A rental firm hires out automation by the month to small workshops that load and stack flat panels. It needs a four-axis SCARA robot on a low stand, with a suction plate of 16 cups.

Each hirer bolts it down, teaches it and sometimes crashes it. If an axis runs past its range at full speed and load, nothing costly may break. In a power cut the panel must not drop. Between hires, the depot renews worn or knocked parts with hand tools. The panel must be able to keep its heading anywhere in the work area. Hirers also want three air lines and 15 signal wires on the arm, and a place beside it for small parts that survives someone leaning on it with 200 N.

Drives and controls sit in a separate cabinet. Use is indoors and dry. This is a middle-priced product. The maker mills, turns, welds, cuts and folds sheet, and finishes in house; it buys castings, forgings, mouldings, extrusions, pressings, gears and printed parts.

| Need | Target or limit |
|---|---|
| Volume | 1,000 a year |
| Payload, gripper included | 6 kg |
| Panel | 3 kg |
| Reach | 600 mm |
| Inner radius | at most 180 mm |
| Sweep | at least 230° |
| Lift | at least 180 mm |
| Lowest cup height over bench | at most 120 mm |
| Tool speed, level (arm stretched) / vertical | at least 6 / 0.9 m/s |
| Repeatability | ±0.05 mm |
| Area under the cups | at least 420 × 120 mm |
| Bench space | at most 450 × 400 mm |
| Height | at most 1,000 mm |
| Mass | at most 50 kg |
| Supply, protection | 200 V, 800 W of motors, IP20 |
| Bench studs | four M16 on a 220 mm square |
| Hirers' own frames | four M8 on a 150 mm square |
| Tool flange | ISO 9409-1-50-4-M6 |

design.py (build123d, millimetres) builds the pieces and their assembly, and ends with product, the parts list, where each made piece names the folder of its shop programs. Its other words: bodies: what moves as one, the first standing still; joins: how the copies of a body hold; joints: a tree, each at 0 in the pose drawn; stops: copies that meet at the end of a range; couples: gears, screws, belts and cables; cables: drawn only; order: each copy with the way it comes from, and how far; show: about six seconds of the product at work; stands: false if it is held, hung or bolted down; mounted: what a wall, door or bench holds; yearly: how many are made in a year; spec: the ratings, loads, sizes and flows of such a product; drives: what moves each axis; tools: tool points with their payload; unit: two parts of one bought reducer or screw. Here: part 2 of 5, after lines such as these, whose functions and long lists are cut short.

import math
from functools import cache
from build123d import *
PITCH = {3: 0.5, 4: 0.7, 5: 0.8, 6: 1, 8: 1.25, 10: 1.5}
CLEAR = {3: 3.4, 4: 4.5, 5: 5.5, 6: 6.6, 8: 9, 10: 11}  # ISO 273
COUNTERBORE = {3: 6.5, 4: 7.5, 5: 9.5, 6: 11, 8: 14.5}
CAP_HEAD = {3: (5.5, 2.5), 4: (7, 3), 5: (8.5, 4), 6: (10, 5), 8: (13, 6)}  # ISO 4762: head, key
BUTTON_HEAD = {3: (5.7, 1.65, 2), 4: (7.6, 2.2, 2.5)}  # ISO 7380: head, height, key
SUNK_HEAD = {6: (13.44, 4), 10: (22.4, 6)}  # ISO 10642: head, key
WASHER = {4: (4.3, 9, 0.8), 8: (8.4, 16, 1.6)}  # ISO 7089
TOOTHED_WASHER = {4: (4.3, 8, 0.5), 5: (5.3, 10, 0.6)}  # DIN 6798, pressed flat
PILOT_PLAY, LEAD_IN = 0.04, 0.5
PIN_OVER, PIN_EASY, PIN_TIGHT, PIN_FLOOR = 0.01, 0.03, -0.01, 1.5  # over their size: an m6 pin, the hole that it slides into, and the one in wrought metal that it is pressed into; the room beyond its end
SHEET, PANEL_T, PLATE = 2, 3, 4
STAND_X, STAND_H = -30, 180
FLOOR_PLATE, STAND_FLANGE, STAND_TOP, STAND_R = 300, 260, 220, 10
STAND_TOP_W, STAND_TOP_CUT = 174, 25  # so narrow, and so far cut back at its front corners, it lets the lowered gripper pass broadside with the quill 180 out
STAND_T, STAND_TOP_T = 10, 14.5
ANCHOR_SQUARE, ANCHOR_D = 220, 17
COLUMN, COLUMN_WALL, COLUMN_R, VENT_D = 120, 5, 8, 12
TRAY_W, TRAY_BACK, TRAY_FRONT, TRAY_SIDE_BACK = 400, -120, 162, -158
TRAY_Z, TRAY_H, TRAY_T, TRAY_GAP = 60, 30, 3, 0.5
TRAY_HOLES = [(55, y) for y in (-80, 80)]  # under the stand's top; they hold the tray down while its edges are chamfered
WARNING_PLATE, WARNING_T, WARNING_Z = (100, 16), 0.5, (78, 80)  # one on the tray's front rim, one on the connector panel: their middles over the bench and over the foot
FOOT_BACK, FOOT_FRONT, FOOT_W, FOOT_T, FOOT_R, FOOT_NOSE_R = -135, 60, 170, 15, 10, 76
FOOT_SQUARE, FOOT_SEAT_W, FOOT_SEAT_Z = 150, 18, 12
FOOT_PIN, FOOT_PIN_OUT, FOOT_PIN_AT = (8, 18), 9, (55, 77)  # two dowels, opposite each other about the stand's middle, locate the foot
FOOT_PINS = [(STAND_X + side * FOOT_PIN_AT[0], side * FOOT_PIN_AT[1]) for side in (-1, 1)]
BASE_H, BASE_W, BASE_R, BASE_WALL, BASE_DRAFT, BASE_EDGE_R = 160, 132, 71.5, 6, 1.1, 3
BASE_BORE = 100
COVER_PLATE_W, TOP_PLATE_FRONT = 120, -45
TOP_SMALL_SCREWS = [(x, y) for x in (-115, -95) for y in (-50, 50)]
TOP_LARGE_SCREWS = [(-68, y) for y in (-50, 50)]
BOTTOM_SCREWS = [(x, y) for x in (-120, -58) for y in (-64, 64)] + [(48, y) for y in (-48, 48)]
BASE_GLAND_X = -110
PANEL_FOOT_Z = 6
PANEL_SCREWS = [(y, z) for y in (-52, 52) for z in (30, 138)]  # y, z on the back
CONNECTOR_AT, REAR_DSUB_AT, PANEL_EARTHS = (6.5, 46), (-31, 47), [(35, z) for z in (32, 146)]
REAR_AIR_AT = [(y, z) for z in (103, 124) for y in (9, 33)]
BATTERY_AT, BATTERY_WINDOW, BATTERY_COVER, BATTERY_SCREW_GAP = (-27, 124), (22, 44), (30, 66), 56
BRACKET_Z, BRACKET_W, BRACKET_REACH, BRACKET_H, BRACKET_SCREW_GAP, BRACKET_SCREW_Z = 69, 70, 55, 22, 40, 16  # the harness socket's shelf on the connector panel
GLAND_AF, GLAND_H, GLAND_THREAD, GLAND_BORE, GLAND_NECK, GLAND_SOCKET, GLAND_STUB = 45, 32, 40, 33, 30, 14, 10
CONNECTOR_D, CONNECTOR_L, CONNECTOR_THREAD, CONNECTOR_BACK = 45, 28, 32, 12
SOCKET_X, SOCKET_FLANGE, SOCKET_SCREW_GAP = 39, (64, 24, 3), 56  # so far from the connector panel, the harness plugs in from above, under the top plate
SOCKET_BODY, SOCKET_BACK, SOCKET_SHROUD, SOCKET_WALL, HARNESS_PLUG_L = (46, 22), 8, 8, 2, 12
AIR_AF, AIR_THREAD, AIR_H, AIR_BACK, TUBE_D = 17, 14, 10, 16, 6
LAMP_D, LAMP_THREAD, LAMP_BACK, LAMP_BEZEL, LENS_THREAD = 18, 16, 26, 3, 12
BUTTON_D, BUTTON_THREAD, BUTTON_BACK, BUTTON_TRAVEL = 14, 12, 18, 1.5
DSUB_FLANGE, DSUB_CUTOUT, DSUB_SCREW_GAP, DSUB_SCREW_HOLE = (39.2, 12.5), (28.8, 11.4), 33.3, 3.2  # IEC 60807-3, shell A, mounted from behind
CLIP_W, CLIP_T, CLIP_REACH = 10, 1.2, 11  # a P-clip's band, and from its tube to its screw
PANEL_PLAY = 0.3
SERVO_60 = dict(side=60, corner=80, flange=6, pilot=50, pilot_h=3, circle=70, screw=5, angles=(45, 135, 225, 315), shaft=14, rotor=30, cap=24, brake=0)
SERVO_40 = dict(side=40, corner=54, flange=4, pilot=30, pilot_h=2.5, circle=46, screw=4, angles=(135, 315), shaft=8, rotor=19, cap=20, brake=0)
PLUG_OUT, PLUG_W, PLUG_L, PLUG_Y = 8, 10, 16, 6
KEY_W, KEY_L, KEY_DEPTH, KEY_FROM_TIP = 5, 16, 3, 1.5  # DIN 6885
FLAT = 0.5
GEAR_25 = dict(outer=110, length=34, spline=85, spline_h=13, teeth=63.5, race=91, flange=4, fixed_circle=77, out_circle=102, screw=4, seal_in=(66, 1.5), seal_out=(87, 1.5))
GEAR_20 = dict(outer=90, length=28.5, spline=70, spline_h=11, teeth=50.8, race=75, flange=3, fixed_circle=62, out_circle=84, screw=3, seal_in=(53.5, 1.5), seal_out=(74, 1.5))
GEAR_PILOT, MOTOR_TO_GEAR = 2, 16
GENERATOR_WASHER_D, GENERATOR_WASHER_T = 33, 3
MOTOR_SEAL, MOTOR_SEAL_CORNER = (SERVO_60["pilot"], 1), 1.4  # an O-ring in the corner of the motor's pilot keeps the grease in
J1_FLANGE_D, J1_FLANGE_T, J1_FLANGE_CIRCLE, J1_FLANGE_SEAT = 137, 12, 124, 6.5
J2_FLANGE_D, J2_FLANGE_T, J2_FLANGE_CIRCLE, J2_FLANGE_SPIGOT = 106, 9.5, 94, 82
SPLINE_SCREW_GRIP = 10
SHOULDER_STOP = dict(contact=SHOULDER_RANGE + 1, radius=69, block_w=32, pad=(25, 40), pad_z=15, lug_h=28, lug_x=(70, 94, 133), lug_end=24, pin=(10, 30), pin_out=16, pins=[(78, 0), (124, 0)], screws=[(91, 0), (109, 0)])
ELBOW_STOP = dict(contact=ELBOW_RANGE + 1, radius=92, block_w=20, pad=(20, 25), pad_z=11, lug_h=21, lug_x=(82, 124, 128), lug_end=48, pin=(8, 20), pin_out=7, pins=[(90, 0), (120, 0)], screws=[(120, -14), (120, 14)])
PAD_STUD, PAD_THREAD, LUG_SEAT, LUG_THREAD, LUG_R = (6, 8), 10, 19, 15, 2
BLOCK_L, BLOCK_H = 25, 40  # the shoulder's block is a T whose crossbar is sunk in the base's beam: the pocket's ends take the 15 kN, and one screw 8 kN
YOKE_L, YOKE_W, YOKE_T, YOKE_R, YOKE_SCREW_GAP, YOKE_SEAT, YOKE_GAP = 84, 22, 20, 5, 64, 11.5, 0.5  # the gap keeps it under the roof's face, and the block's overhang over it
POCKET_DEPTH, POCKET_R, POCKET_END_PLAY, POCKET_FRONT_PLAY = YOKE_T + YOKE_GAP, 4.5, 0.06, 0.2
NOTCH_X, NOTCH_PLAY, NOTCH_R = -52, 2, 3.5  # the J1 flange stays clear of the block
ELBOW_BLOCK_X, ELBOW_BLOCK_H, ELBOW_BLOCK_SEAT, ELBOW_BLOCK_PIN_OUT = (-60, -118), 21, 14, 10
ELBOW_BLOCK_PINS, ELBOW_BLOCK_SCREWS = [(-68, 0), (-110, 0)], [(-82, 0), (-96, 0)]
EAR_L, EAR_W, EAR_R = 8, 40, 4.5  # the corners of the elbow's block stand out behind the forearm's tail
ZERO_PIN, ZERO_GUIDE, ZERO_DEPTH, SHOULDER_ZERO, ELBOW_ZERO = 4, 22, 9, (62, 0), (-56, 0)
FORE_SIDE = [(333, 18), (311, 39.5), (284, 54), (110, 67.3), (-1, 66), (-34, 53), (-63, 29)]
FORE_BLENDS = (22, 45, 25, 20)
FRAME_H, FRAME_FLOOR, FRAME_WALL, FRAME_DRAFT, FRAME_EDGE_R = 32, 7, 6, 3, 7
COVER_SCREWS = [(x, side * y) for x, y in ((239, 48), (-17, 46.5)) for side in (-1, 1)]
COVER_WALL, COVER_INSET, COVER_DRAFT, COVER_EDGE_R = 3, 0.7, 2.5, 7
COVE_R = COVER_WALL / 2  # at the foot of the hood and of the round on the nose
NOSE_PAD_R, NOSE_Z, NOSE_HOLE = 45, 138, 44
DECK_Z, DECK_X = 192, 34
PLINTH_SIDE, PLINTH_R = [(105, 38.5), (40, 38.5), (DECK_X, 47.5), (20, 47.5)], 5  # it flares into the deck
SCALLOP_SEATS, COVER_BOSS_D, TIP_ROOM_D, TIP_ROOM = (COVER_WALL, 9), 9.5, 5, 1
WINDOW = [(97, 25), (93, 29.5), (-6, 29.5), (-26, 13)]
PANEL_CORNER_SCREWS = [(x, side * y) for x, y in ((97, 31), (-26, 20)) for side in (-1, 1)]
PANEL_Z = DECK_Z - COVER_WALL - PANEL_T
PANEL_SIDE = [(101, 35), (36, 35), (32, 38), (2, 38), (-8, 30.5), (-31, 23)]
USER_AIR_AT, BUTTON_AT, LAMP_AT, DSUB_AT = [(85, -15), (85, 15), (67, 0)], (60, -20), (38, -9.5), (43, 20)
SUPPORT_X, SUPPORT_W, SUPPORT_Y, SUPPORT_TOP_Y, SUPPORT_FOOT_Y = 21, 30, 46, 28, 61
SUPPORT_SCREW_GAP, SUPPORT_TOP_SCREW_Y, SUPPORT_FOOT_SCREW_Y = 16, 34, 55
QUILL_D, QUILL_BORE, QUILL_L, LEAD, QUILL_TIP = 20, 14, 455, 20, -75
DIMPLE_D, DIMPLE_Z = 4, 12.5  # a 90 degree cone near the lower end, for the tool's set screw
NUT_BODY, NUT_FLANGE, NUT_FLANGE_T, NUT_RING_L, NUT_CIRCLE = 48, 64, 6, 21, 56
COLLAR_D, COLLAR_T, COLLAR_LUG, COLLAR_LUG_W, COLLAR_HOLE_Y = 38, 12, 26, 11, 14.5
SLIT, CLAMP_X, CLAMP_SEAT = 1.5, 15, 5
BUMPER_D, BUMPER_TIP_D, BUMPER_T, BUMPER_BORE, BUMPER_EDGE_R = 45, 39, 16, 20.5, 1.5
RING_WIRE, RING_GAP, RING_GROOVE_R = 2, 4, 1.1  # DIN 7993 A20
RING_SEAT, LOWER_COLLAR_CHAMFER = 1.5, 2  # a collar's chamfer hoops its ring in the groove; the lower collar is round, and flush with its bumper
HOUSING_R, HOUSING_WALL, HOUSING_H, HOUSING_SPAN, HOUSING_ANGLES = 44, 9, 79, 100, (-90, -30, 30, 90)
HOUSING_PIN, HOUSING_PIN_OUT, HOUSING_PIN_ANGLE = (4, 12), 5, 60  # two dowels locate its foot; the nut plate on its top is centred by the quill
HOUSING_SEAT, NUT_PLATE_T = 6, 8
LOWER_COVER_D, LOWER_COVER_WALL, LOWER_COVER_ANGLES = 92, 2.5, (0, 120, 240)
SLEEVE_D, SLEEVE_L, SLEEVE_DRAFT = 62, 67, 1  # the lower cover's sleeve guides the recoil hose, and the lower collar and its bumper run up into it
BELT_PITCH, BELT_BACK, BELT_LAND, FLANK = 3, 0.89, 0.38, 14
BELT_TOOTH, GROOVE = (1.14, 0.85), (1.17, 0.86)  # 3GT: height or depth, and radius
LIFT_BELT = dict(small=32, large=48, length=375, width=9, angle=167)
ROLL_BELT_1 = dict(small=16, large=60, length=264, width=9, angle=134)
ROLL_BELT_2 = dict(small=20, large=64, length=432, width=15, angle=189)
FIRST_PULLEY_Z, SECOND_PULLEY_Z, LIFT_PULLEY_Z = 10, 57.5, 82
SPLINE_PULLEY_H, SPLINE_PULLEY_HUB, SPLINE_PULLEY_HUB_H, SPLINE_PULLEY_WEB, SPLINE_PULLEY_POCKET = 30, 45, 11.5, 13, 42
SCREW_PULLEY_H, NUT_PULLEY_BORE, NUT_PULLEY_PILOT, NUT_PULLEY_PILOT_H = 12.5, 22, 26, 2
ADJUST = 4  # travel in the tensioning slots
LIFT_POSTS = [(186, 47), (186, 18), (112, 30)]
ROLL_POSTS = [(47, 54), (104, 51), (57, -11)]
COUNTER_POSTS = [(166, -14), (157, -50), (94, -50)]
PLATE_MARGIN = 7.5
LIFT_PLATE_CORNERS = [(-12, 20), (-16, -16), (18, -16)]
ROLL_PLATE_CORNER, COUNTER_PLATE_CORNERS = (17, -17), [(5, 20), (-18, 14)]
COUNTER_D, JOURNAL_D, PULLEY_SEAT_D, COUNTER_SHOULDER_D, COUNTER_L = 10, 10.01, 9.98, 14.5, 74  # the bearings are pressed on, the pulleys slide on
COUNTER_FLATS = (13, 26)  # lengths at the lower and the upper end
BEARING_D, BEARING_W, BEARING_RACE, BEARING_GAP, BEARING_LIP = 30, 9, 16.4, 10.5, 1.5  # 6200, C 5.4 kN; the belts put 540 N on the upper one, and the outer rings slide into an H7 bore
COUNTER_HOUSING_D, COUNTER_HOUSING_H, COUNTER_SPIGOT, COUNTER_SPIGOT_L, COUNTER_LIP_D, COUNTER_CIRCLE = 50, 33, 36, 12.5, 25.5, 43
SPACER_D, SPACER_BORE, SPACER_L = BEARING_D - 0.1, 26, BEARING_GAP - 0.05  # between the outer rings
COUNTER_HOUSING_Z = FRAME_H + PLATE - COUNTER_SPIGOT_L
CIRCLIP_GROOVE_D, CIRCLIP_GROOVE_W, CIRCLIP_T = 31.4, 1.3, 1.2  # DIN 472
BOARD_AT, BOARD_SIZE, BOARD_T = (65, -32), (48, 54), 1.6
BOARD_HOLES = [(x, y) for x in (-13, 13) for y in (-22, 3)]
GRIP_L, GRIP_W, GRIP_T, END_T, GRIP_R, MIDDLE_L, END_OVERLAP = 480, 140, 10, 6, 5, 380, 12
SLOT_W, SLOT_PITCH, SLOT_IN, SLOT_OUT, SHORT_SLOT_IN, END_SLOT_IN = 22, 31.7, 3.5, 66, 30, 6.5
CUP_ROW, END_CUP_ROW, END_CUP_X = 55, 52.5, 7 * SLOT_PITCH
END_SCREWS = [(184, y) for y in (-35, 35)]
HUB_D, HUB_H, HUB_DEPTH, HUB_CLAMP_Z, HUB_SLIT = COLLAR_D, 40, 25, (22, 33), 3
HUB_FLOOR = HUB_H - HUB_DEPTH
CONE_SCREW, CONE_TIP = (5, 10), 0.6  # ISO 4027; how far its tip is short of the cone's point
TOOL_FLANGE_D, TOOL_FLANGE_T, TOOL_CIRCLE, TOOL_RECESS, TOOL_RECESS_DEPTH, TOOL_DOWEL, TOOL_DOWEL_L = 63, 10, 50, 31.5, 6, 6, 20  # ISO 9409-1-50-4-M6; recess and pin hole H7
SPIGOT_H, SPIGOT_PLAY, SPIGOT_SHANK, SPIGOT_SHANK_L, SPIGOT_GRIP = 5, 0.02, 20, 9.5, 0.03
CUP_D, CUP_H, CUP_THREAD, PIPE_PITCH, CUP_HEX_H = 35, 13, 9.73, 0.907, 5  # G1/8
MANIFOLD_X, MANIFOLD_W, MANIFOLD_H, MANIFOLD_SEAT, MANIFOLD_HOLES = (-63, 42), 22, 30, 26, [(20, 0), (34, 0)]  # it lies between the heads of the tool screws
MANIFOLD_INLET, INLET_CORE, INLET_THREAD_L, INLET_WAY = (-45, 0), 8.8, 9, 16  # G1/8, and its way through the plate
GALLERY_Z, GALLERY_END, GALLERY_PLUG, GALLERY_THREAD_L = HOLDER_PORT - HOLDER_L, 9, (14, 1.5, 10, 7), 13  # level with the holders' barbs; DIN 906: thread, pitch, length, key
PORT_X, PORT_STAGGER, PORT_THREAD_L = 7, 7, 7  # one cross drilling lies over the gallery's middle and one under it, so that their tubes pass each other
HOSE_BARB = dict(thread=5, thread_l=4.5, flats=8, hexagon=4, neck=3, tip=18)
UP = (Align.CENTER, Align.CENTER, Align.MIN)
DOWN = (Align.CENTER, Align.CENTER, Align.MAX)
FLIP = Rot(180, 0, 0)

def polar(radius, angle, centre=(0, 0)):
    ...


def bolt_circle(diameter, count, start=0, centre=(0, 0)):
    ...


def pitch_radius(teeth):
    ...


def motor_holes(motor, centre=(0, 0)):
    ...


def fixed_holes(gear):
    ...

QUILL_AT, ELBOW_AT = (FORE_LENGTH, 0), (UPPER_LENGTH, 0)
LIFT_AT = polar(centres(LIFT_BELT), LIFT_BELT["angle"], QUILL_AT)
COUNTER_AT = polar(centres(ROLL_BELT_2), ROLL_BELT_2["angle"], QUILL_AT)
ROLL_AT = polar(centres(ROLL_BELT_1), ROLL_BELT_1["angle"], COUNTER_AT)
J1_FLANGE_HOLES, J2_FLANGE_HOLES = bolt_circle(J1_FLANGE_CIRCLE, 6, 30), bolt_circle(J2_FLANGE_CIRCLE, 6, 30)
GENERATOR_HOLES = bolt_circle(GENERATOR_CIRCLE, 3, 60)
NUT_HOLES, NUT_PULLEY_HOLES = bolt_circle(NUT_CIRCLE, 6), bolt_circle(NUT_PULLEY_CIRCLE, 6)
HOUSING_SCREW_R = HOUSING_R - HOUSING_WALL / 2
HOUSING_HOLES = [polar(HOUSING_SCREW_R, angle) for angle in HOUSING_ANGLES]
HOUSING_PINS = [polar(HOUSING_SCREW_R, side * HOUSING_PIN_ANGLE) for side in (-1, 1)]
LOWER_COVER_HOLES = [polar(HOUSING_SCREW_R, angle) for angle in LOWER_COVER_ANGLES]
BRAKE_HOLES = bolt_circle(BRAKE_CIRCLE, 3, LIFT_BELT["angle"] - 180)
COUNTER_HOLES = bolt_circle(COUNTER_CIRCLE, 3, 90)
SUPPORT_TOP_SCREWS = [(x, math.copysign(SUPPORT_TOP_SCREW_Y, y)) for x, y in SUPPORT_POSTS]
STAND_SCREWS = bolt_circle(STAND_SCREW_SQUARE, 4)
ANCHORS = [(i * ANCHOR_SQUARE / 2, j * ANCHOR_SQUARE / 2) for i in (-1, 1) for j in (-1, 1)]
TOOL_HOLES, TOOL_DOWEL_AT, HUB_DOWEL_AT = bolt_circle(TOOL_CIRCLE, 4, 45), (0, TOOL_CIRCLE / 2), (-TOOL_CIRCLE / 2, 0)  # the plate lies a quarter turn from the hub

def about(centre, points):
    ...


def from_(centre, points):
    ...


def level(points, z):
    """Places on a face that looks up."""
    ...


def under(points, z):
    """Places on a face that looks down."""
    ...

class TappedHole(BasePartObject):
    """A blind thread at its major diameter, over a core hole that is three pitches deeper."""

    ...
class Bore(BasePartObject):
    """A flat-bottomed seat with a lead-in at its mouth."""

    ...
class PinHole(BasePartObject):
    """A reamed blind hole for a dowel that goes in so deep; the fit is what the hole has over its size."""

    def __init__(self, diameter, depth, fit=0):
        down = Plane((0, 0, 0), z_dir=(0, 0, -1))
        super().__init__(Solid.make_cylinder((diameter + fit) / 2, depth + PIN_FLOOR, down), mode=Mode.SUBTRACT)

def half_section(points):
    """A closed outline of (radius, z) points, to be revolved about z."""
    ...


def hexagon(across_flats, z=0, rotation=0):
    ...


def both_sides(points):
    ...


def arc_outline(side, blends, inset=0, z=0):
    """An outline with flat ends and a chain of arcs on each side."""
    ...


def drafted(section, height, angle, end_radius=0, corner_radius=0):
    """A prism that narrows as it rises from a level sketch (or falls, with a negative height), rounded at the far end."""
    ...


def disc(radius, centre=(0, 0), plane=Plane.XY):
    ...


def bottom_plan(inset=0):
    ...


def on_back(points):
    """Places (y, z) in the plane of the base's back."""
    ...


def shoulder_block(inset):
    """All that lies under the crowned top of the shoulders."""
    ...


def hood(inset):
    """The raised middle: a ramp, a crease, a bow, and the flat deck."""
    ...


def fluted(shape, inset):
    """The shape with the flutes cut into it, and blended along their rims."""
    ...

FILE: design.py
@cache
def cover_body(inset):
    """The cover's outside, or with the wall as inset the room in it."""
    with BuildPart() as shoulders:
        extrude(arc_outline(FORE_SIDE, FORE_BLENDS, COVER_INSET + inset, FRAME_H), DECK_Z - FRAME_H, taper=COVER_DRAFT)
        add(shoulder_block(inset), mode=Mode.INTERSECT)
        fillet(max(shoulders.faces(), key=lambda face: face.center().Z).edges(), COVER_EDGE_R - inset)
    with BuildPart() as hooded:
        add(shoulders.part)
        add(hood(inset))
        fillet(hooded.edges(Select.NEW), COVE_R + inset)
    with BuildPart() as body:
        add(fluted(hooded.part, inset))
        pad = 22
        add(drafted(disc(NOSE_PAD_R + 1 - inset, QUILL_AT, Plane.XY.offset(NOSE_Z - pad)), pad - inset, COVER_DRAFT, COVE_R))
        fillet(body.edges(Select.NEW), COVE_R)
        plinth = 16
        with BuildSketch(Plane.XY.offset(DECK_Z - plinth)) as step:
            Polygon(*both_sides(PLINTH_SIDE), align=None)
            offset(amount=plinth * math.tan(math.radians(COVER_DRAFT)) - inset, kind=Kind.INTERSECTION)
            fillet(step.vertices().group_by(Axis.X)[-1], PLINTH_R + 1 - inset)
        add(drafted(step.sketch, plinth - inset, COVER_DRAFT))
        if inset:
            for at in COVER_SCREWS[2:]:  # the rear flutes stand on bosses
                add(drafted(disc(COVER_BOSS_D / 2, at, Plane.XY.offset(FRAME_H + SCALLOP_SEATS[1])), -SCALLOP_SEATS[1], BASE_DRAFT), mode=Mode.SUBTRACT)
            with Locations(level(SUPPORT_TOP_SCREWS, DECK_Z - inset)):  # room for the tips of the panel's screws
                Cylinder(TIP_ROOM_D / 2, TIP_ROOM, align=UP)
    return body.part


def cover_openings():
    """The panel's window, the quill's hole and the screw holes, each just through the wall."""
    with BuildPart() as openings:
        with BuildSketch(Plane.XY.offset(DECK_Z)) as window:
            Polygon(*both_sides(WINDOW), align=None)
            fillet(window.vertices(), 2)
            with Locations(PANEL_CORNER_SCREWS):
                Circle(CLEAR[3] / 2)
        with BuildSketch(Plane.XY.offset(NOSE_Z)), Locations(QUILL_AT):
            Circle(NOSE_HOLE / 2)
        extrude(amount=-COVER_WALL)
        for k, at in enumerate(COVER_SCREWS):
            seat = SCALLOP_SEATS[k // 2]
            with Locations((*at, FRAME_H)):
                Cone(CLEAR[4] / 2, CLEAR[4] / 2 + seat * math.tan(math.radians(1)), seat, align=UP)
    return openings.part


def make_cover():
    with BuildPart() as cover:
        add(cover_body(0))
        add(cover_body(COVER_WALL), mode=Mode.SUBTRACT)
        add(cover_openings(), mode=Mode.SUBTRACT)
    return cover.part


def sleeve(inset, end_radius=0):
    return drafted(disc(SLEEVE_D / 2 - inset), SLEEVE_L, SLEEVE_DRAFT, end_radius)


def make_lower_cover():
    with BuildPart() as cap:
        add(drafted(disc(LOWER_COVER_D / 2), LOWER_COVER_WALL, BASE_DRAFT, 1))
        add(sleeve(0, LOWER_COVER_WALL - 0.5))  # the hose slides over this rounded rim
        fillet(cap.edges().filter_by_position(Axis.Z, LOWER_COVER_WALL - 0.1, LOWER_COVER_WALL + 0.1).filter_by(GeomType.CIRCLE).sort_by(SortBy.RADIUS)[0], 1.2)
        add(sleeve(LOWER_COVER_WALL), mode=Mode.SUBTRACT)
        with Locations(LOWER_COVER_HOLES):
            Hole(CLEAR[3] / 2)
    return cap.part


# ================================================================ Stand
def make_floor_plate():
    with BuildPart() as plate:
        Box(FLOOR_PLATE, FLOOR_PLATE, STAND_T, align=UP)
        with Locations(ANCHORS):
            Hole(ANCHOR_D / 2)
        with Locations(under(STAND_SCREWS, 0)):
            CounterSinkHole(CLEAR[10] / 2, SUNK_HEAD[10][0] / 2, counter_sink_angle=90)
    return plate.part


def make_stand_flange():
    with BuildPart() as plate:
        with BuildSketch():
            RectangleRounded(STAND_FLANGE, STAND_FLANGE, STAND_R)
        extrude(amount=STAND_T)
        with Locations(ANCHORS):
            Hole(ANCHOR_D / 2)
        with Locations(STAND_SCREWS):
            Hole(10 / 2)
        Hole(VENT_D / 2)  # lets the air out of the column as it is welded
    return plate.part


def make_column():
    with BuildPart() as column:
        with BuildSketch():
            RectangleRounded(COLUMN, COLUMN, COLUMN_R)
            RectangleRounded(COLUMN - 2 * COLUMN_WALL, COLUMN - 2 * COLUMN_WALL, COLUMN_R - COLUMN_WALL, mode=Mode.SUBTRACT)
        extrude(amount=STAND_H - 2 * STAND_T - STAND_TOP_T)
    return column.part


def make_stand_top():
    with BuildPart() as plate:
        with BuildSketch() as plan:
            Rectangle(STAND_TOP, STAND_TOP_W)  # a drill passes beside it to the rear anchors
            chamfer(plan.vertices().group_by(Axis.X)[-1], STAND_TOP_CUT)
        extrude(amount=STAND_TOP_T)
        with GridLocations(FOOT_SQUARE, FOOT_SQUARE, 2, 2):
            Hole(8 / 2)
        with Locations(level(from_((STAND_X, 0), FOOT_PINS), STAND_TOP_T)):
            PinHole(FOOT_PIN[0], FOOT_PIN[1] - FOOT_PIN_OUT, PIN_TIGHT)
    return plate.part


def bent_strip(plane, points, thickness):
    """The section of a bent sheet along its middle line; the inside radius is one thickness."""
    with BuildLine(mode=Mode.PRIVATE) as middle:
        FilletPolyline(*points, radius=1.5 * thickness)
    sides = [middle.wire().offset_2d(thickness / 2, side=side, closed=False) for side in (Side.LEFT, Side.RIGHT)]
    ends = [sorted((side @ end for side in sides for end in (0, 1)), key=lambda at: (at - Vector(point)).length)[:2] for point in (points[0], points[-1])]
    with BuildSketch(plane) as section:
        make_face([*sides[0].edges(), *sides[1].edges(), *(Edge.make_line(*pair) for pair in ends)])
    return section.sketch


def tray_floor():
    """The flat floor between the bends, slotted for the column."""
    bend = 2 * TRAY_T
    with BuildSketch() as floor:
        with Locations((TRAY_BACK, 0)):
            Rectangle(TRAY_FRONT - bend - TRAY_BACK, TRAY_W - 2 * bend, align=(Align.MIN, Align.CENTER))
        with Locations((STAND_X + COLUMN / 2, 0)):
            RectangleRounded(TRAY_W, COLUMN + 2 * TRAY_GAP, COLUMN_R, align=(Align.MAX, Align.CENTER), mode=Mode.SUBTRACT)
        with Locations(TRAY_HOLES):
            Circle(CLEAR[6] / 2, mode=Mode.SUBTRACT)
    return floor.sketch


def make_tray():
    bend, half, middle = 2 * TRAY_T, TRAY_W / 2, TRAY_T / 2
    with BuildPart() as tray:
        extrude(tray_floor(), TRAY_T)
        for side in (-1, 1):
            wall = [(side * (half - 2 * bend), middle), (side * (half - middle), middle), (side * (half - middle), TRAY_H)]
            extrude(bent_strip(Plane.YZ.offset(TRAY_BACK), wall, TRAY_T), TRAY_FRONT - bend - TRAY_BACK, dir=(1, 0, 0))
            with Locations((TRAY_BACK, side * (half - middle), TRAY_H)):  # the side walls run on past the floor
                Box(TRAY_BACK - TRAY_SIDE_BACK, TRAY_T, TRAY_H - bend, align=(Align.MAX, Align.CENTER, Align.MAX))
        wall = [(TRAY_FRONT - 2 * bend, middle), (TRAY_FRONT - middle, middle), (TRAY_FRONT - middle, TRAY_H)]
        extrude(bent_strip(Plane.XZ, wall, TRAY_T), half - bend, both=True)
    return tray.part


# ================================================================ Sheet covers and panels
def make_warning_plate():
    with BuildPart() as plate:
        with BuildSketch():
            RectangleRounded(*WARNING_PLATE, 2)
        extrude(amount=WARNING_T)
    return plate.part


def make_top_plate():
    with BuildPart() as plate:
        with BuildSketch():
            with Locations((FOOT_BACK, 0)):
                Rectangle(TOP_PLATE_FRONT - FOOT_BACK, COVER_PLATE_W, align=(Align.MIN, Align.CENTER))
            Circle(J1_FLANGE_D / 2 + 1, mode=Mode.SUBTRACT)
            with Locations((-SHOULDER_STOP["radius"], 0)):  # round the shoulder's stop block
                RectangleRounded(BLOCK_L + 2, SHOULDER_STOP["block_w"] + 2, 1, mode=Mode.SUBTRACT)
        extrude(amount=PANEL_T)
        with Locations((BASE_GLAND_X, 0)):
            Hole((GLAND_THREAD + PANEL_PLAY) / 2)
        with Locations(TOP_SMALL_SCREWS):
            Hole(CLEAR[3] / 2)
        with Locations(TOP_LARGE_SCREWS):
            Hole(CLEAR[5] / 2)
    return plate.part


def make_bottom_plate():
    with BuildPart() as plate:
        extrude(bottom_plan(0.5), SHEET)
        with Locations(BOTTOM_SCREWS):
            Hole(CLEAR[3] / 2)
    return plate.part


DSUB_HOLES = bolt_circle(DSUB_SCREW_GAP, 2)
SOCKET_HOLES, BATTERY_COVER_HOLES = bolt_circle(SOCKET_SCREW_GAP, 2), bolt_circle(BATTERY_SCREW_GAP, 2, 90)
SOCKET_TAPS = bolt_circle(SOCKET_SCREW_GAP, 2, 90, (SOCKET_X, 0))
BRACKET_SCREWS = bolt_circle(BRACKET_SCREW_GAP, 2, 0, (0, BRACKET_Z + BRACKET_SCREW_Z))
CONNECTOR_PANEL_TAPS = {3: BRACKET_SCREWS + about(on_back([BATTERY_AT])[0], BATTERY_COVER_HOLES), 4: on_back(PANEL_EARTHS)}
USER_PANEL_TAPS = {3: PANEL_CORNER_SCREWS + SUPPORT_TOP_SCREWS}


def dsub_cutout():
    """The opening, with an ear at each end for a screwlock's stud."""
    with BuildSketch() as cutout:
        RectangleRounded(*DSUB_CUTOUT, 3)
        SlotCenterToCenter(DSUB_SCREW_GAP, DSUB_SCREW_HOLE)
    return cutout.sketch


def make_connector_panel():
    with BuildPart() as panel:
        with BuildSketch():
            with Locations((0, PANEL_FOOT_Z)):
                RectangleRounded(COVER_PLATE_W, BASE_H + PANEL_T - PANEL_FOOT_Z, 2, align=(Align.CENTER, Align.MIN))
            with Locations(on_back([BATTERY_AT])):
                RectangleRounded(*BATTERY_WINDOW, 2, mode=Mode.SUBTRACT)
            with Locations(on_back([REAR_DSUB_AT])):
                add(dsub_cutout(), rotation=90, mode=Mode.SUBTRACT)
        extrude(amount=PANEL_T)
        for points, size in (([CONNECTOR_AT], CONNECTOR_THREAD + PANEL_PLAY), (REAR_AIR_AT, AIR_THREAD + PANEL_PLAY), (PANEL_SCREWS, CLEAR[4])):
            with Locations(on_back(points)):
                Hole(size / 2)
        for size, points in CONNECTOR_PANEL_TAPS.items():
            with Locations(points):
                Hole(size / 2)
    return panel.part


def socket_window():
    with BuildSketch() as window:
        with Locations((SOCKET_X, 0)):
            RectangleRounded(*(side + 2 * PANEL_PLAY for side in SOCKET_BODY), PANEL_PLAY, rotation=90)
    return window.sketch


def make_socket_bracket():
    """An angle whose upright lies on the connector panel, at x = 0."""
    middle = PANEL_T / 2
    with BuildPart() as bracket:
        extrude(bent_strip(Plane.XZ, [(BRACKET_REACH, middle), (middle, middle), (middle, BRACKET_H)], PANEL_T), BRACKET_W / 2, both=True)
        extrude(socket_window(), PANEL_T, mode=Mode.SUBTRACT)
        with Locations(SOCKET_TAPS):
            Hole(3 / 2)
        with Locations(Plane.YZ), Locations(bolt_circle(BRACKET_SCREW_GAP, 2, 0, (0, BRACKET_SCREW_Z))):
            Hole(CLEAR[3] / 2)
    return bracket.part


def make_battery_cover():
    with BuildPart() as plate:
        with BuildSketch():
            RectangleRounded(*BATTERY_COVER, 4)
        extrude(amount=PANEL_T)
        Hole(3 / 2)
        with Locations(BATTERY_COVER_HOLES):
            Hole(CLEAR[3] / 2)
    return plate.part


def make_user_panel():
    with BuildPart() as panel:
        with BuildSketch() as plan:
            Polygon(*both_sides(PANEL_SIDE), align=None)
            fillet(plan.vertices(), 4)
            with Locations(DSUB_AT):
                add(dsub_cutout(), mode=Mode.SUBTRACT)
        extrude(amount=PANEL_T)
        for points, thread in (([(0, 0)], GLAND_THREAD), (USER_AIR_AT, AIR_THREAD), ([LAMP_AT], LAMP_THREAD), ([BUTTON_AT], BUTTON_THREAD)):
            with Locations(points):
                Hole((thread + PANEL_PLAY) / 2)
        with Locations(USER_PANEL_TAPS[3]):
            Hole(3 / 2)
    return panel.part


def make_panel_support():
    height, middle = PANEL_Z - FRAME_H, SHEET / 2
    line = [(SUPPORT_FOOT_Y, middle), (SUPPORT_Y - middle, middle), (SUPPORT_Y - middle, height - middle), (SUPPORT_TOP_Y, height - middle)]
    with BuildPart() as support:
        extrude(bent_strip(Plane.YZ, line, SHEET), SUPPORT_W / 2, both=True)
        for y, size in ((SUPPORT_FOOT_SCREW_Y, 4), (SUPPORT_TOP_SCREW_Y, 3)):
            with Locations([(side * SUPPORT_SCREW_GAP / 2, y) for side in (-1, 1)]):
                Hole(CLEAR[size] / 2)
    return support.part


# ================================================================ Joint drives
def motor_flange(gear, diameter, thickness, spigot):
    """The reducer's seat is z = 0; the motor hangs on the other face."""
    back, half = GEAR_PILOT - thickness, (spigot - PILOT_PLAY) / 2
    with BuildPart() as flange:
        revolve(half_section([(0, -MOTOR_TO_GEAR), (half - LEAD_IN, -MOTOR_TO_GEAR), (half, LEAD_IN - MOTOR_TO_GEAR), (half, back), (diameter / 2 - LEAD_IN, back), (diameter / 2, back + LEAD_IN),
                              (diameter / 2, GEAR_PILOT - LEAD_IN), (diameter / 2 - LEAD_IN, GEAR_PILOT), (0, GEAR_PILOT)]), Axis.Z)
        with Locations((0, 0, GEAR_PILOT)):
            Bore(gear["spline"], GEAR_PILOT)
        with Locations(under([(0, 0)], -MOTOR_TO_GEAR)):
            Bore(SERVO_60["pilot"], MOTOR_TO_GEAR, MOTOR_SEAL_CORNER)
        with Locations(under(fixed_holes(gear), -MOTOR_TO_GEAR)):
            CounterBoreHole(CLEAR[gear["screw"]] / 2, COUNTERBORE[gear["screw"]] / 2, MOTOR_TO_GEAR - SPLINE_SCREW_GRIP, MOTOR_TO_GEAR)
        with Locations(under(motor_holes(SERVO_60), -MOTOR_TO_GEAR)):
            TappedHole(5, 9.5)
    return flange.part


def flange_notch():
    with BuildSketch() as notch:
        with Locations((NOTCH_X, 0)):
            RectangleRounded(J1_FLANGE_D / 2 + NOTCH_X + 4 * NOTCH_R, SHOULDER_STOP["block_w"] + NOTCH_PLAY, NOTCH_R, align=(Align.MAX, Align.CENTER))
    return notch.sketch


def make_j1_flange():
    with BuildPart() as flange:
        add(motor_flange(GEAR_25, J1_FLANGE_D, J1_FLANGE_T, BASE_BORE))
        with Locations(level(J1_FLANGE_HOLES, GEAR_PILOT)):
            CounterBoreHole(CLEAR[5] / 2, COUNTERBORE[5] / 2, J1_FLANGE_T - J1_FLANGE_SEAT)
        with Locations(SHOULDER_ZERO):
            Hole(CLEAR[5] / 2)
        extrude(flange_notch(), MOTOR_TO_GEAR, both=True, mode=Mode.SUBTRACT)
    return flange.part


def make_j2_flange():
    with BuildPart() as flange:
        add(motor_flange(GEAR_20, J2_FLANGE_D, J2_FLANGE_T, J2_FLANGE_SPIGOT))
        with Locations(J2_FLANGE_HOLES):
            Hole(5 / 2)
    return flange.part


def make_generator_washer():
    with BuildPart() as washer:
        Cylinder(GENERATOR_WASHER_D / 2, GENERATOR_WASHER_T, align=UP)
        Hole(CLEAR[4] / 2)
        with Locations(GENERATOR_HOLES):
            Hole(CLEAR[3] / 2)
    return washer.part


# ================================================================ Stops; the lugs and the elbow's block are drawn about their joints, with their seats at z = 0
YOKE_FLOOR = Plane((0, 0, YOKE_W / 2), x_dir=(1, 0, 0), z_dir=(0, 1, 0))
YOKE_HOLES = bolt_circle(YOKE_SCREW_GAP, 2)


def yoke_plan():
    with BuildSketch(YOKE_FLOOR) as plan:
        RectangleRounded(YOKE_L, YOKE_W, YOKE_R)
    return plan.sketch


def make_buffer_block():
    """It is drawn lying on its back, as it comes from the plate, with the crossbar's seat at y = 0."""
    on_floor = (Align.CENTER, Align.MIN, Align.MIN)
    with BuildPart() as block:
        extrude(yoke_plan(), YOKE_T)
        Box(SHOULDER_STOP["block_w"], POCKET_DEPTH + BLOCK_H, YOKE_W, align=on_floor)
        with Locations((0, POCKET_DEPTH + YOKE_GAP)):
            Box(SHOULDER_STOP["block_w"], BLOCK_H - YOKE_GAP, BLOCK_L, align=on_floor)
        with Locations(YOKE_FLOOR.offset(YOKE_T)), Locations(YOKE_HOLES):
            CounterBoreHole(CLEAR[8] / 2, COUNTERBORE[8] / 2, YOKE_T - YOKE_SEAT)
    return block.part


def elbow_block_plan():
    (near, far), width = ELBOW_BLOCK_X, ELBOW_STOP["block_w"]
    with BuildSketch() as plan:
        with Locations((near, 0)):
            Rectangle(near - far, width, align=(Align.MAX, Align.CENTER))
            Rectangle(EAR_L, EAR_W, align=(Align.MAX, Align.CENTER))
        fillet([v for v in plan.vertices() if far + 1 < v.X < near - 1 and abs(v.Y) < width / 2 + 1], EAR_R)
    return plan.sketch


def make_elbow_block():
    with BuildPart() as block:
        extrude(elbow_block_plan(), ELBOW_BLOCK_H)
        with Locations(level(ELBOW_BLOCK_SCREWS, ELBOW_BLOCK_H)):
            CounterBoreHole(CLEAR[6] / 2, COUNTERBORE[6] / 2, ELBOW_BLOCK_H - ELBOW_BLOCK_SEAT)
        with Locations(under(ELBOW_BLOCK_PINS, 0)):
            diameter, length = ELBOW_STOP["pin"]
            PinHole(diameter, length - ELBOW_BLOCK_PIN_OUT, PIN_TIGHT)
    return block.part


def pad_seats(stop):
    """The lug's two slanted faces, at their buffers' axes: at contact each is parallel to the block's side, one buffer's length from it."""
    bearing, away = 180 - stop["contact"], stop["block_w"] / 2 + stop["pad"][1]
    return [Plane((*polar(away, side * (bearing - 90), polar(stop["radius"], side * bearing)), -stop["pad_z"]), z_dir=(*polar(1, side * (bearing + 90)), 0)) for side in (-1, 1)]


def lug_plan(stop):
    (tip, widest, end), seat = stop["lug_x"], pad_seats(stop)[1]
    slope = -seat.z_dir.X / seat.z_dir.Y
    with BuildSketch() as plan:
        Polygon(*both_sides([(end, stop["lug_end"] / 2), *((x, seat.origin.Y + slope * (x - seat.origin.X)) for x in (widest, tip))]), align=None)
        fillet(plan.vertices(), LUG_R)
    return plan.sketch


def stop_lug(stop):
    diameter, length = stop["pin"]
    with BuildPart() as lug:
        extrude(lug_plan(stop), -stop["lug_h"])
        with Locations(stop["pins"]):
            PinHole(diameter, length - stop["pin_out"], PIN_TIGHT)
        with Locations(pad_seats(stop)):
            TappedHole(PAD_STUD[0], PAD_THREAD)
    return lug.part


def make_shoulder_lug():
    with BuildPart() as lug:
        add(stop_lug(SHOULDER_STOP))
        with Locations(under(SHOULDER_STOP["screws"], -SHOULDER_STOP["lug_h"])):
            CounterBoreHole(CLEAR[8] / 2, COUNTERBORE[8] / 2, SHOULDER_STOP["lug_h"] - LUG_SEAT)
    return lug.part


def make_elbow_lug():
    with BuildPart() as lug:
        add(stop_lug(ELBOW_STOP))
        with Locations(ELBOW_STOP["screws"]):
            TappedHole(6, LUG_THREAD)
    return lug.part


# ================================================================ Lift and roll drives
def slotted_plate(outline, posts, angle, bore):
    """A plate that slides along its belt, to tension it."""
    with BuildPart() as plate:
        with BuildSketch():
            Polygon(*outline, align=None)
            offset(amount=PLATE_MARGIN)
            with Locations(posts):
                SlotCenterToCenter(ADJUST, CLEAR[4], rotation=angle, mode=Mode.SUBTRACT)
        extrude(amount=PLATE)
        Hole(bore / 2)
    return plate.part


def make_lift_plate():
    outer, inner, rear = from_(LIFT_AT, LIFT_POSTS)
    with BuildPart() as plate:
        add(slotted_plate([inner, outer, LIFT_PLATE_CORNERS[0], rear, *LIFT_PLATE_CORNERS[1:]], [outer, inner, rear], LIFT_BELT["angle"], SERVO_40["pilot"] + PANEL_PLAY))
        with Locations(motor_holes(SERVO_40)):
            Hole(4 / 2)
        with Locations(BRAKE_HOLES):
            Hole(3 / 2)
    return plate.part


def make_roll_plate():
    left, right, inner = from_(ROLL_AT, ROLL_POSTS)
    with BuildPart() as plate:
        add(slotted_plate([right, left, inner, ROLL_PLATE_CORNER], [left, right, inner], ROLL_BELT_1["angle"], SERVO_40["pilot"] + PANEL_PLAY))
        with Locations([(x, -y) for x, y in motor_holes(SERVO_40)]):
            Hole(4 / 2)
    return plate.part


def make_counter_plate():
    front, side, rear = from_(COUNTER_AT, COUNTER_POSTS)
    with BuildPart() as plate:
        add(slotted_plate([side, front, *COUNTER_PLATE_CORNERS, rear], [front, side, rear], ROLL_BELT_2["angle"], COUNTER_SPIGOT + PANEL_PLAY))
        with Locations(COUNTER_HOLES):
            Hole(CLEAR[3] / 2)
    return plate.part


UPPER_BEARING_Z = BEARING_LIP + BEARING_W + BEARING_GAP
COUNTER_SHOULDER_Z = COUNTER_HOUSING_Z + BEARING_LIP + BEARING_W - FIRST_PULLEY_Z


def make_counter_housing():
    with BuildPart() as housing:
        Cylinder(COUNTER_SPIGOT / 2, COUNTER_SPIGOT_L, align=UP)
        with Locations((0, 0, COUNTER_SPIGOT_L)):
            Cylinder(COUNTER_HOUSING_D / 2, COUNTER_HOUSING_H - COUNTER_SPIGOT_L, align=UP)
        faces = housing.faces().sort_by(Axis.Z)
        chamfer(faces[0].edges() + faces[-1].edges(), LEAD_IN)
        Hole(COUNTER_LIP_D / 2)
        with Locations((0, 0, COUNTER_HOUSING_H)):
            Bore(BEARING_D, COUNTER_HOUSING_H - BEARING_LIP)
        with Locations((0, 0, UPPER_BEARING_Z + BEARING_W)):
            Cylinder(CIRCLIP_GROOVE_D / 2, CIRCLIP_GROOVE_W, align=UP, mode=Mode.SUBTRACT)
        with Locations(under(COUNTER_HOLES, COUNTER_SPIGOT_L)):
            TappedHole(3, 7.5)
    return housing.part


def make_bearing_spacer():
    with BuildPart() as spacer:
        Cylinder(SPACER_D / 2, SPACER_L, align=UP)
        Hole(SPACER_BORE / 2)
    return spacer.part

def make_countershaft():
    with BuildPart() as shaft:
        Cylinder(PULLEY_SEAT_D / 2, COUNTER_L, align=UP)
        chamfer(shaft.edges().filter_by(GeomType.CIRCLE), LEAD_IN)
        with Locations((0, 0, COUNTER_SHOULDER_Z - BEARING_W)):
            Cylinder(JOURNAL_D / 2, 2 * BEARING_W + BEARING_GAP, align=UP)
        with Locations((0, 0, COUNTER_SHOULDER_Z)):
            Cylinder(COUNTER_SHOULDER_D / 2, BEARING_GAP, align=UP)
        for z, length in zip((0, COUNTER_L - COUNTER_FLATS[1]), COUNTER_FLATS):  # flats for the pulleys' set screws
            with Locations((COUNTER_D - FLAT, 0, z)):
                Box(COUNTER_D, COUNTER_D, length, align=UP, mode=Mode.SUBTRACT)
    return shaft.part


def tooth_form(height, radius):
    """A 3GT tooth or groove as (across, deep): a flank, the three points of its round, and the other flank."""
    across, deep = polar(radius, FLANK, (0, height - radius))
    root = across + deep * math.tan(math.radians(FLANK))
    return [(-root, 0), (-across, deep), (0, height), (across, deep), (root, 0)]


def toothed(teeth, z=0):
    """The section of a 3GT pulley, with a groove on the x axis."""
    radius = pitch_radius(teeth) - BELT_LAND
    groove = [(radius - deep if deep else math.sqrt(radius ** 2 - across ** 2), across) for across, deep in tooth_form(*GROOVE)]
    points = [[Vector(*at).rotate(Axis.Z, 360 * k / teeth) for at in groove] for k in range(teeth + 1)]
    with BuildSketch(Plane.XY.offset(z)) as section:
        with BuildLine():
            for this, following in zip(points, points[1:]):
                Line(*this[:2])
                ThreePointArc(*this[1:4])
                Line(*this[3:])
                RadiusArc(this[-1], following[0], -radius)
        make_face()
    return section.sketch


def nut_pulley_pilot():
    with BuildPart() as pilot:
        Cylinder((NUT_PULLEY_PILOT - PILOT_PLAY) / 2, NUT_PULLEY_PILOT_H, align=DOWN)
        chamfer(pilot.faces().sort_by(Axis.Z)[0].edges(), LEAD_IN)
    return pilot.part


def make_spline_pulley():
    with BuildPart() as pulley:
        add(nut_pulley_pilot())
        Cylinder(SPLINE_PULLEY_HUB / 2, SPLINE_PULLEY_HUB_H, align=UP)
        extrude(toothed(ROLL_BELT_2["large"], SPLINE_PULLEY_HUB_H), SPLINE_PULLEY_H - SPLINE_PULLEY_HUB_H)
        with Locations((0, 0, SPLINE_PULLEY_H)):
            Bore(SPLINE_PULLEY_POCKET, SPLINE_PULLEY_H - SPLINE_PULLEY_WEB)
        Hole(NUT_PULLEY_BORE / 2)
        with Locations(NUT_PULLEY_HOLES):
            Hole(CLEAR[4] / 2)
    return pulley.part


def make_screw_pulley():
    with BuildPart() as pulley:
        add(nut_pulley_pilot())
        extrude(toothed(LIFT_BELT["large"]), SCREW_PULLEY_H)
        Hole(NUT_PULLEY_BORE / 2)
        with Locations(NUT_PULLEY_HOLES):
            Hole(CLEAR[4] / 2)
    return pulley.part


def housing_section():
    """A C that is open toward the belts."""
    with BuildSketch() as section:
        with BuildLine() as middle:
            CenterArc((0, 0), HOUSING_SCREW_R, -HOUSING_SPAN, 2 * HOUSING_SPAN)
        SlotArc(middle.wire(), HOUSING_WALL)
    return section.sketch


def make_nut_housing():
    with BuildPart() as housing:
        extrude(housing_section(), HOUSING_H, dir=(0, 0, 1))
        with Locations(level(HOUSING_HOLES, HOUSING_H)):
            TappedHole(4, 10.5)
        with Locations(under(HOUSING_HOLES, 0)):
            TappedHole(4, 10.5)
        with Locations(under(HOUSING_PINS, 0)):
            PinHole(HOUSING_PIN[0], HOUSING_PIN[1] - HOUSING_PIN_OUT, PIN_TIGHT)
    return housing.part


def make_nut_plate():
    with BuildPart() as plate:
        Cylinder(HOUSING_R, NUT_PLATE_T, align=UP)
        with Locations(FLIP):  # the screw nut's ring hangs in this seat
            Bore(NUT_BODY, NUT_PLATE_T)
        with Locations(HOUSING_HOLES):
            Hole(CLEAR[4] / 2)
        with Locations(NUT_HOLES):
            Hole(4 / 2)
    return plate.part


# ================================================================ Quill fittings and gripper
def clamp_cuts(heights, slit=SLIT, foot=0):
    """A slit on the +x side from its foot up, and across it a sunk M4 screw at each height."""
    with BuildPart() as cuts:
        with Locations((0, 0, foot)):
            Box(COLLAR_D, slit, HUB_H, align=(Align.MIN, Align.CENTER, Align.MIN))
        for z in heights:
            with Locations(Plane((CLAMP_X, 0, z), z_dir=(0, -1, 0))):
                Cylinder(4 / 2, COLLAR_D, align=DOWN)
                Cylinder(CLEAR[4] / 2, CLAMP_SEAT, align=UP)
                with Locations((0, 0, CLAMP_SEAT)):
                    Cylinder(COUNTERBORE[4] / 2, COLLAR_D, align=UP)
    return cuts.part


def collar_plan():
    with BuildSketch() as plan:
        Circle(COLLAR_D / 2)
        Rectangle(COLLAR_LUG, COLLAR_LUG_W, align=(Align.MIN, Align.CENTER))  # a lug on the slit's side
        fillet([v for v in plan.vertices() if 0 < v.X < COLLAR_LUG - 1 and abs(v.Y) > 1], 3.5)
    return plan.sketch


def make_stop_collar():
    with BuildPart() as collar:
        extrude(collar_plan(), COLLAR_T)
        with Locations((0, 0, COLLAR_T)):
            Bore(QUILL_D, COLLAR_T, RING_SEAT)
        with Locations([(0, side * COLLAR_HOLE_Y) for side in (-1, 1)]):
            Hole(3 / 2)
        add(clamp_cuts([COLLAR_T / 2]), mode=Mode.SUBTRACT)
    return collar.part


def make_lower_collar():
    """It runs inside the recoil hose, so nothing stands out from it."""
    with BuildPart() as collar:
        Cylinder(BUMPER_D / 2, COLLAR_T, align=UP)
        chamfer(collar.faces().sort_by(Axis.Z)[-1].edges(), LOWER_COLLAR_CHAMFER)
        with Locations((0, 0, COLLAR_T)):
            Bore(QUILL_D, COLLAR_T, RING_SEAT)
        add(clamp_cuts([COLLAR_T / 2]), mode=Mode.SUBTRACT)
    return collar.part


def make_bumper():
    with BuildPart() as bumper:
        Cone(BUMPER_D / 2, BUMPER_TIP_D / 2, BUMPER_T, align=UP)
        fillet(bumper.faces().sort_by(Axis.Z)[-1].edges(), BUMPER_EDGE_R)
        Hole(BUMPER_BORE / 2)
    return bumper.part


def facing_dimple(radius, z):
    """A place on the -x side that looks outward."""
    return Plane((-radius, 0, z), z_dir=(-1, 0, 0)).location


def make_gripper_hub():
    with BuildPart() as hub:
        Cylinder(TOOL_FLANGE_D / 2, TOOL_FLANGE_T, align=UP)
        Cylinder(HUB_D / 2, HUB_H, align=UP)
        chamfer([edge for edge in hub.edges().filter_by(GeomType.CIRCLE) if edge.radius > HUB_D / 2 + 1 or edge.center().Z > TOOL_FLANGE_T + 1], LEAD_IN)
        Hole(QUILL_BORE / 2)
        with Locations((0, 0, HUB_H)):
            Bore(QUILL_D, HUB_DEPTH)
        with Locations(FLIP):
            Bore(TOOL_RECESS, TOOL_RECESS_DEPTH)
        with Locations(TOOL_HOLES):
            Hole(6 / 2)
        with Locations(HUB_DOWEL_AT):
            Hole((TOOL_DOWEL + PIN_OVER) / 2)
        with Locations(facing_dimple(HUB_D / 2, HUB_FLOOR + DIMPLE_Z)):
            Hole(CONE_SCREW[0] / 2, HUB_D / 2)
        with Locations((0, 0, HUB_FLOOR)):  # a cut halfway across frees the clamp from the flange
            Box(HUB_D, 2 * HUB_D, SLIT, align=(Align.MIN, Align.CENTER, Align.MIN), mode=Mode.SUBTRACT)
        add(clamp_cuts(HUB_CLAMP_Z, HUB_SLIT, HUB_FLOOR), mode=Mode.SUBTRACT)
    return hub.part


def make_tool_spigot():
    """It is pressed into the gripper plate, whose top is z = 0, and centres it in the hub's recess."""
    with BuildPart() as spigot:
        Cylinder((TOOL_RECESS - SPIGOT_PLAY) / 2, SPIGOT_H, align=UP)
        Cylinder((SPIGOT_SHANK + SPIGOT_GRIP) / 2, SPIGOT_SHANK_L, align=DOWN)
        faces = spigot.faces().sort_by(Axis.Z)
        chamfer(faces[0].edges() + faces[-1].edges(), LEAD_IN)
        Hole(QUILL_BORE / 2)
    return spigot.part


END_TAPS = [(end * x, y) for end in (-1, 1) for x, y in END_SCREWS]


def make_gripper_plate():
    with BuildPart() as plate:
        with BuildSketch():
            Rectangle(MIDDLE_L, GRIP_W)
            for columns, inner in (((2, 3, 4, 5), SLOT_IN), ((1,), SHORT_SLOT_IN)):  # the hub leaves less room for the innermost slots
                with Locations([(end * k * SLOT_PITCH, side * (inner + SLOT_OUT) / 2) for k in columns for end in (-1, 1) for side in (-1, 1)]):
                    SlotOverall(SLOT_OUT - inner, SLOT_W, rotation=90, mode=Mode.SUBTRACT)
        extrude(amount=GRIP_T)
        for points, size in (([(0, 0)], SPIGOT_SHANK), (TOOL_HOLES, CLEAR[6]), ([TOOL_DOWEL_AT], TOOL_DOWEL + PIN_TIGHT), (END_TAPS + MANIFOLD_HOLES, 4), ([MANIFOLD_INLET], INLET_WAY)):
            with Locations(points):
                Hole(size / 2)
    return plate.part


def make_end_plate():
    with BuildPart() as plate:
        with BuildSketch() as plan:
            with Locations((GRIP_L / 2, 0)):
                Rectangle((GRIP_L - MIDDLE_L) / 2 + END_OVERLAP, GRIP_W, align=(Align.MAX, Align.CENTER))
            fillet(plan.vertices().group_by(Axis.X)[-1], GRIP_R)
            outer = END_CUP_ROW + SLOT_W / 2
            with Locations([(END_CUP_X, side * (END_SLOT_IN + outer) / 2) for side in (-1, 1)]):
                SlotOverall(outer - END_SLOT_IN, SLOT_W, rotation=90, mode=Mode.SUBTRACT)
        extrude(amount=END_T)
        with Locations(END_SCREWS):
            Hole(CLEAR[4] / 2)
    return plate.part


GALLERY_MOUTH = Plane((MANIFOLD_X[0], 0, GALLERY_Z), z_dir=(-1, 0, 0))
PORTS = [Plane((end * PORT_X, side * MANIFOLD_W / 2, GALLERY_Z - end * PORT_STAGGER), x_dir=(0, 0, 1), z_dir=(0, side, 0)) for end in (-1, 1) for side in (-1, 1)]


def make_manifold():
    """Its face under the plate is z = 0. One plugged gallery joins the inlet to two cross drillings, which have a barb at each end."""
    (start, end), (plug, plug_pitch, *_), port = MANIFOLD_X, GALLERY_PLUG, HOSE_BARB["thread"]
    with BuildPart() as manifold:
        with Locations(((start + end) / 2, 0)):
            Box(end - start, MANIFOLD_W, MANIFOLD_H, align=DOWN)
        with Locations(GALLERY_MOUTH):
            CounterBoreHole((plug - plug_pitch) / 2, plug / 2, GALLERY_THREAD_L, GALLERY_END - start)
        with Locations(MANIFOLD_INLET):
            CounterBoreHole(INLET_CORE / 2, CUP_THREAD / 2, INLET_THREAD_L, -GALLERY_Z)
        with Locations(PORTS):
            CounterBoreHole((port - PITCH[port]) / 2, port / 2, PORT_THREAD_L, MANIFOLD_W / 2 + 1)
        with Locations(under(MANIFOLD_HOLES, -MANIFOLD_H)):
            CounterBoreHole(CLEAR[4] / 2, COUNTERBORE[4] / 2, MANIFOLD_H - MANIFOLD_SEAT)
    return manifold.part


def make_junction_board():
    with BuildPart() as board:
        with BuildSketch():
            RectangleRounded(*BOARD_SIZE, 2)
        extrude(amount=BOARD_T)
        with Locations(BOARD_HOLES):
            Hole(3.2 / 2)
    return board.part


# ================================================================ Bought: fasteners
def turned(points):
    """A round piece from its half section."""
    with BuildPart() as piece:
        revolve(half_section(points), Axis.Z)
    return piece.part


def screw(size, length, head, key, key_depth):
    """A socket screw from the (radius, z) outline of its head."""
    tip = min(0.12 * size, 0.6)
    with BuildPart() as piece:
        add(turned([(0, -length), (size / 2 - tip, -length), (size / 2, tip - length), *head, (0, head[-1][1])]))
        extrude(hexagon(key, head[-1][1]), -key_depth, mode=Mode.SUBTRACT)
    return piece.part


@cache
def make_cap_screw(size, length):
    head, key = CAP_HEAD[size]
    return screw(size, length, [(size / 2, 0), (head / 2, 0), (head / 2, 0.9 * size), (0.45 * head, size)], key, 0.55 * size)


@cache
def make_button_screw(size, length):
    head, height, key = BUTTON_HEAD[size]
    return screw(size, length, [(size / 2, 0), (head / 2, 0), (head / 2, 0.15 * height), (0.45 * head, 0.4 * height), (0.22 * head, height)], key, 0.6 * height)


@cache
def make_sunk_screw(size, length):
    head, key = SUNK_HEAD[size]
    return screw(size, length, [(size / 2, (size - head) / 2), (head / 2, 0)], key, 0.44 * size)


def make_cone_screw():
    size, length = CONE_SCREW
    with BuildPart() as grub:
        add(turned([(0, -length), (CONE_TIP, -length), (size / 2, size / 2 - CONE_TIP - length), (size / 2, 0), (0, 0)]))
        extrude(hexagon(2.5), -3, mode=Mode.SUBTRACT)
    return grub.part


def ring(bore, outside, height, z=0):
    return turned([(bore / 2, z), (outside / 2, z), (outside / 2, z + height), (bore / 2, z + height)])


def make_washer(size):
    return ring(*WASHER[size])


def make_toothed_washer(size):
    bore, outside, thickness = TOOTHED_WASHER[size]
    with BuildPart() as washer:
        add(ring(bore, outside, thickness))
        with PolarLocations(outside / 2, 10):
            Box(outside / 5, 0.4, thickness, align=UP, mode=Mode.SUBTRACT)
    return washer.part


def make_dowel(diameter, length):
    half, end = (diameter + PIN_OVER) / 2, diameter / 10
    return turned([(0, 0), (half - end, 0), (half, end), (half, length - end), (half - end, length), (0, length)])


def hexagon_prism(across_flats, height, z=0):
    """A hexagon with its corners turned off."""
    flat, corner, bevel = across_flats / 2, across_flats * 0.6, min(across_flats * 0.06, height * 0.4)
    with BuildPart() as prism:
        extrude(hexagon(across_flats, z), height)
        add(turned([(0, z), (flat - 0.1, z), (corner, z + bevel), (corner, z + height - bevel), (flat - 0.1, z + height), (0, z + height)]), mode=Mode.INTERSECT)
    return prism.part


@cache
def make_lock_nut(thread, across_flats, height):
    with BuildPart() as nut:
        add(hexagon_prism(across_flats, height))
        Hole(thread / 2)
    return nut.part


def make_standoff(size, length, stud):
    with BuildPart() as standoff:
        extrude(hexagon(CAP_HEAD[size][0]), length)
        Cylinder(size / 2, stud, align=DOWN)
        with Locations((0, 0, length)):
            Hole(size / 2, min(10, length - 1))
    return standoff.part


def make_p_clip():
    """Drawn closed; the screw is at the origin, and the tube runs along x."""
    outside = TUBE_D / 2 + CLIP_T
    with BuildPart() as clip:
        with BuildSketch():
            with Locations((0, CLIP_REACH)):
                Rectangle(CLIP_W, CLIP_REACH, align=(Align.CENTER, Align.MAX))
            Circle(CLIP_W / 2)
        extrude(amount=2 * CLIP_T)
        Hole(4.4 / 2)
        with Locations(Pos(0, CLIP_REACH, outside) * Rot(0, 90, 0)):
            Cylinder(outside, CLIP_W)
            Cylinder(TUBE_D / 2, CLIP_W, mode=Mode.SUBTRACT)
    return clip.part


def make_pad(diameter, length):
    """A buffer with a stud; its seat is z = 0."""
    stud, reach = PAD_STUD
    with BuildPart() as pad:
        Cylinder(diameter / 2, length, align=UP)
        fillet(pad.faces().sort_by(Axis.Z)[-1].edges(), 1.5)
        Cylinder(stud / 2, reach, align=DOWN)
    return pad.part


def make_o_ring(bore, cord):
    with BuildPart() as seal:
        Torus((bore + cord) / 2, cord / 2)
    return seal.part


def make_snap_ring():
    gap = math.degrees(2 * math.asin(RING_GAP / QUILL_D))
    with BuildPart() as wire:
        Torus(QUILL_D / 2, RING_WIRE / 2, major_angle=360 - gap, rotation=(0, 0, gap / 2))
    return wire.part


def make_key():
    with BuildPart() as key:
        with BuildSketch():
            SlotOverall(KEY_L, KEY_W)
        extrude(amount=KEY_W)
    return key.part


def bearing_ring(seat, race):
    with BuildPart() as piece:
        add(ring(*sorted((seat, race)), BEARING_W))
        chamfer([edge for edge in piece.edges().filter_by(GeomType.CIRCLE) if abs(2 * edge.radius - seat) < 0.01], 0.3)
    return piece.part


def make_bearing_inner():
    return bearing_ring(COUNTER_D, BEARING_RACE)


def make_bearing_outer():
    return bearing_ring(BEARING_D, BEARING_RACE + 0.1)


def make_circlip():
    with BuildPart() as clip:
        with BuildSketch():
            Circle(CIRCLIP_GROOVE_D / 2)
            with Locations((0.5, 0)):
                Circle(BEARING_D / 2 - 1.8, mode=Mode.SUBTRACT)
            with Locations([polar(BEARING_D / 2 - 2, side * 23) for side in (-1, 1)]):  # lugs for the pliers
                Circle(2.4)
                Circle(1, mode=Mode.SUBTRACT)
            Rectangle(BEARING_D, 5, align=(Align.MIN, Align.CENTER), mode=Mode.SUBTRACT)
        extrude(amount=CIRCLIP_T)
    return clip.part


# ================================================================ Bought: servo motors (the flange's face is z = 0, the shaft points up)
def motor_section(motor, z, relieved):
    with BuildSketch(Plane.XY.offset(z)) as section:
        Rectangle(motor["side"], motor["side"])
        Circle(motor["corner"] / 2, mode=Mode.INTERSECT)
        if relieved:  # the corners leave room for the screws and their driver
            with PolarLocations(motor["circle"] / 2 + motor["screw"], 4, 45):
                SlotCenterToCenter(2 * motor["screw"], 2 * motor["screw"], mode=Mode.SUBTRACT)
    return section.sketch


def stator_end(motor):
    """Behind it comes the brake, if the motor has one, and then the encoder's cap."""
    return motor["cap"] + motor["brake"] - motor["length"]


def plug_at(motor, encoder):
    """The middle of the power plug or of the encoder's."""
    z = motor["cap"] - motor["length"] - PLUG_L / 2 - 2 if encoder else stator_end(motor) + PLUG_L / 2 + 2
    return -(motor["side"] + PLUG_OUT) / 2, PLUG_Y if encoder else -PLUG_Y, z


def brake_plug_at(motor):
    return 0, (motor["side"] + PLUG_OUT) / 2, stator_end(motor) - motor["brake"] / 2


def rotor_outline(motor, play):
    tail, iron, shaft, rotor = motor["cap"] - motor["length"] - 8, stator_end(motor) + 9 - play, motor["shaft"] / 2 + play, motor["rotor"] / 2 + 6 * play
    return [(0, tail), (shaft, tail), (shaft, iron), (rotor, iron), (rotor, play - 10), (shaft, play - 10), (shaft, motor["shaft_l"]), (0, motor["shaft_l"])]


def make_motor_stator(motor):
    with BuildPart() as stator:
        extrude(motor_section(motor, 0, False), -motor["flange"])
        extrude(motor_section(motor, -motor["flange"], True), stator_end(motor) + motor["flange"])
        Cylinder((motor["pilot"] - PILOT_PLAY) / 2, motor["pilot_h"], align=UP)
        with Locations(plug_at(motor, False)):
            Box(PLUG_OUT, PLUG_W, PLUG_L)
        add(turned(rotor_outline(motor, 0.05)), mode=Mode.SUBTRACT)
        with Locations(motor_holes(motor)):
            Hole(CLEAR[motor["screw"]] / 2)
    return stator.part
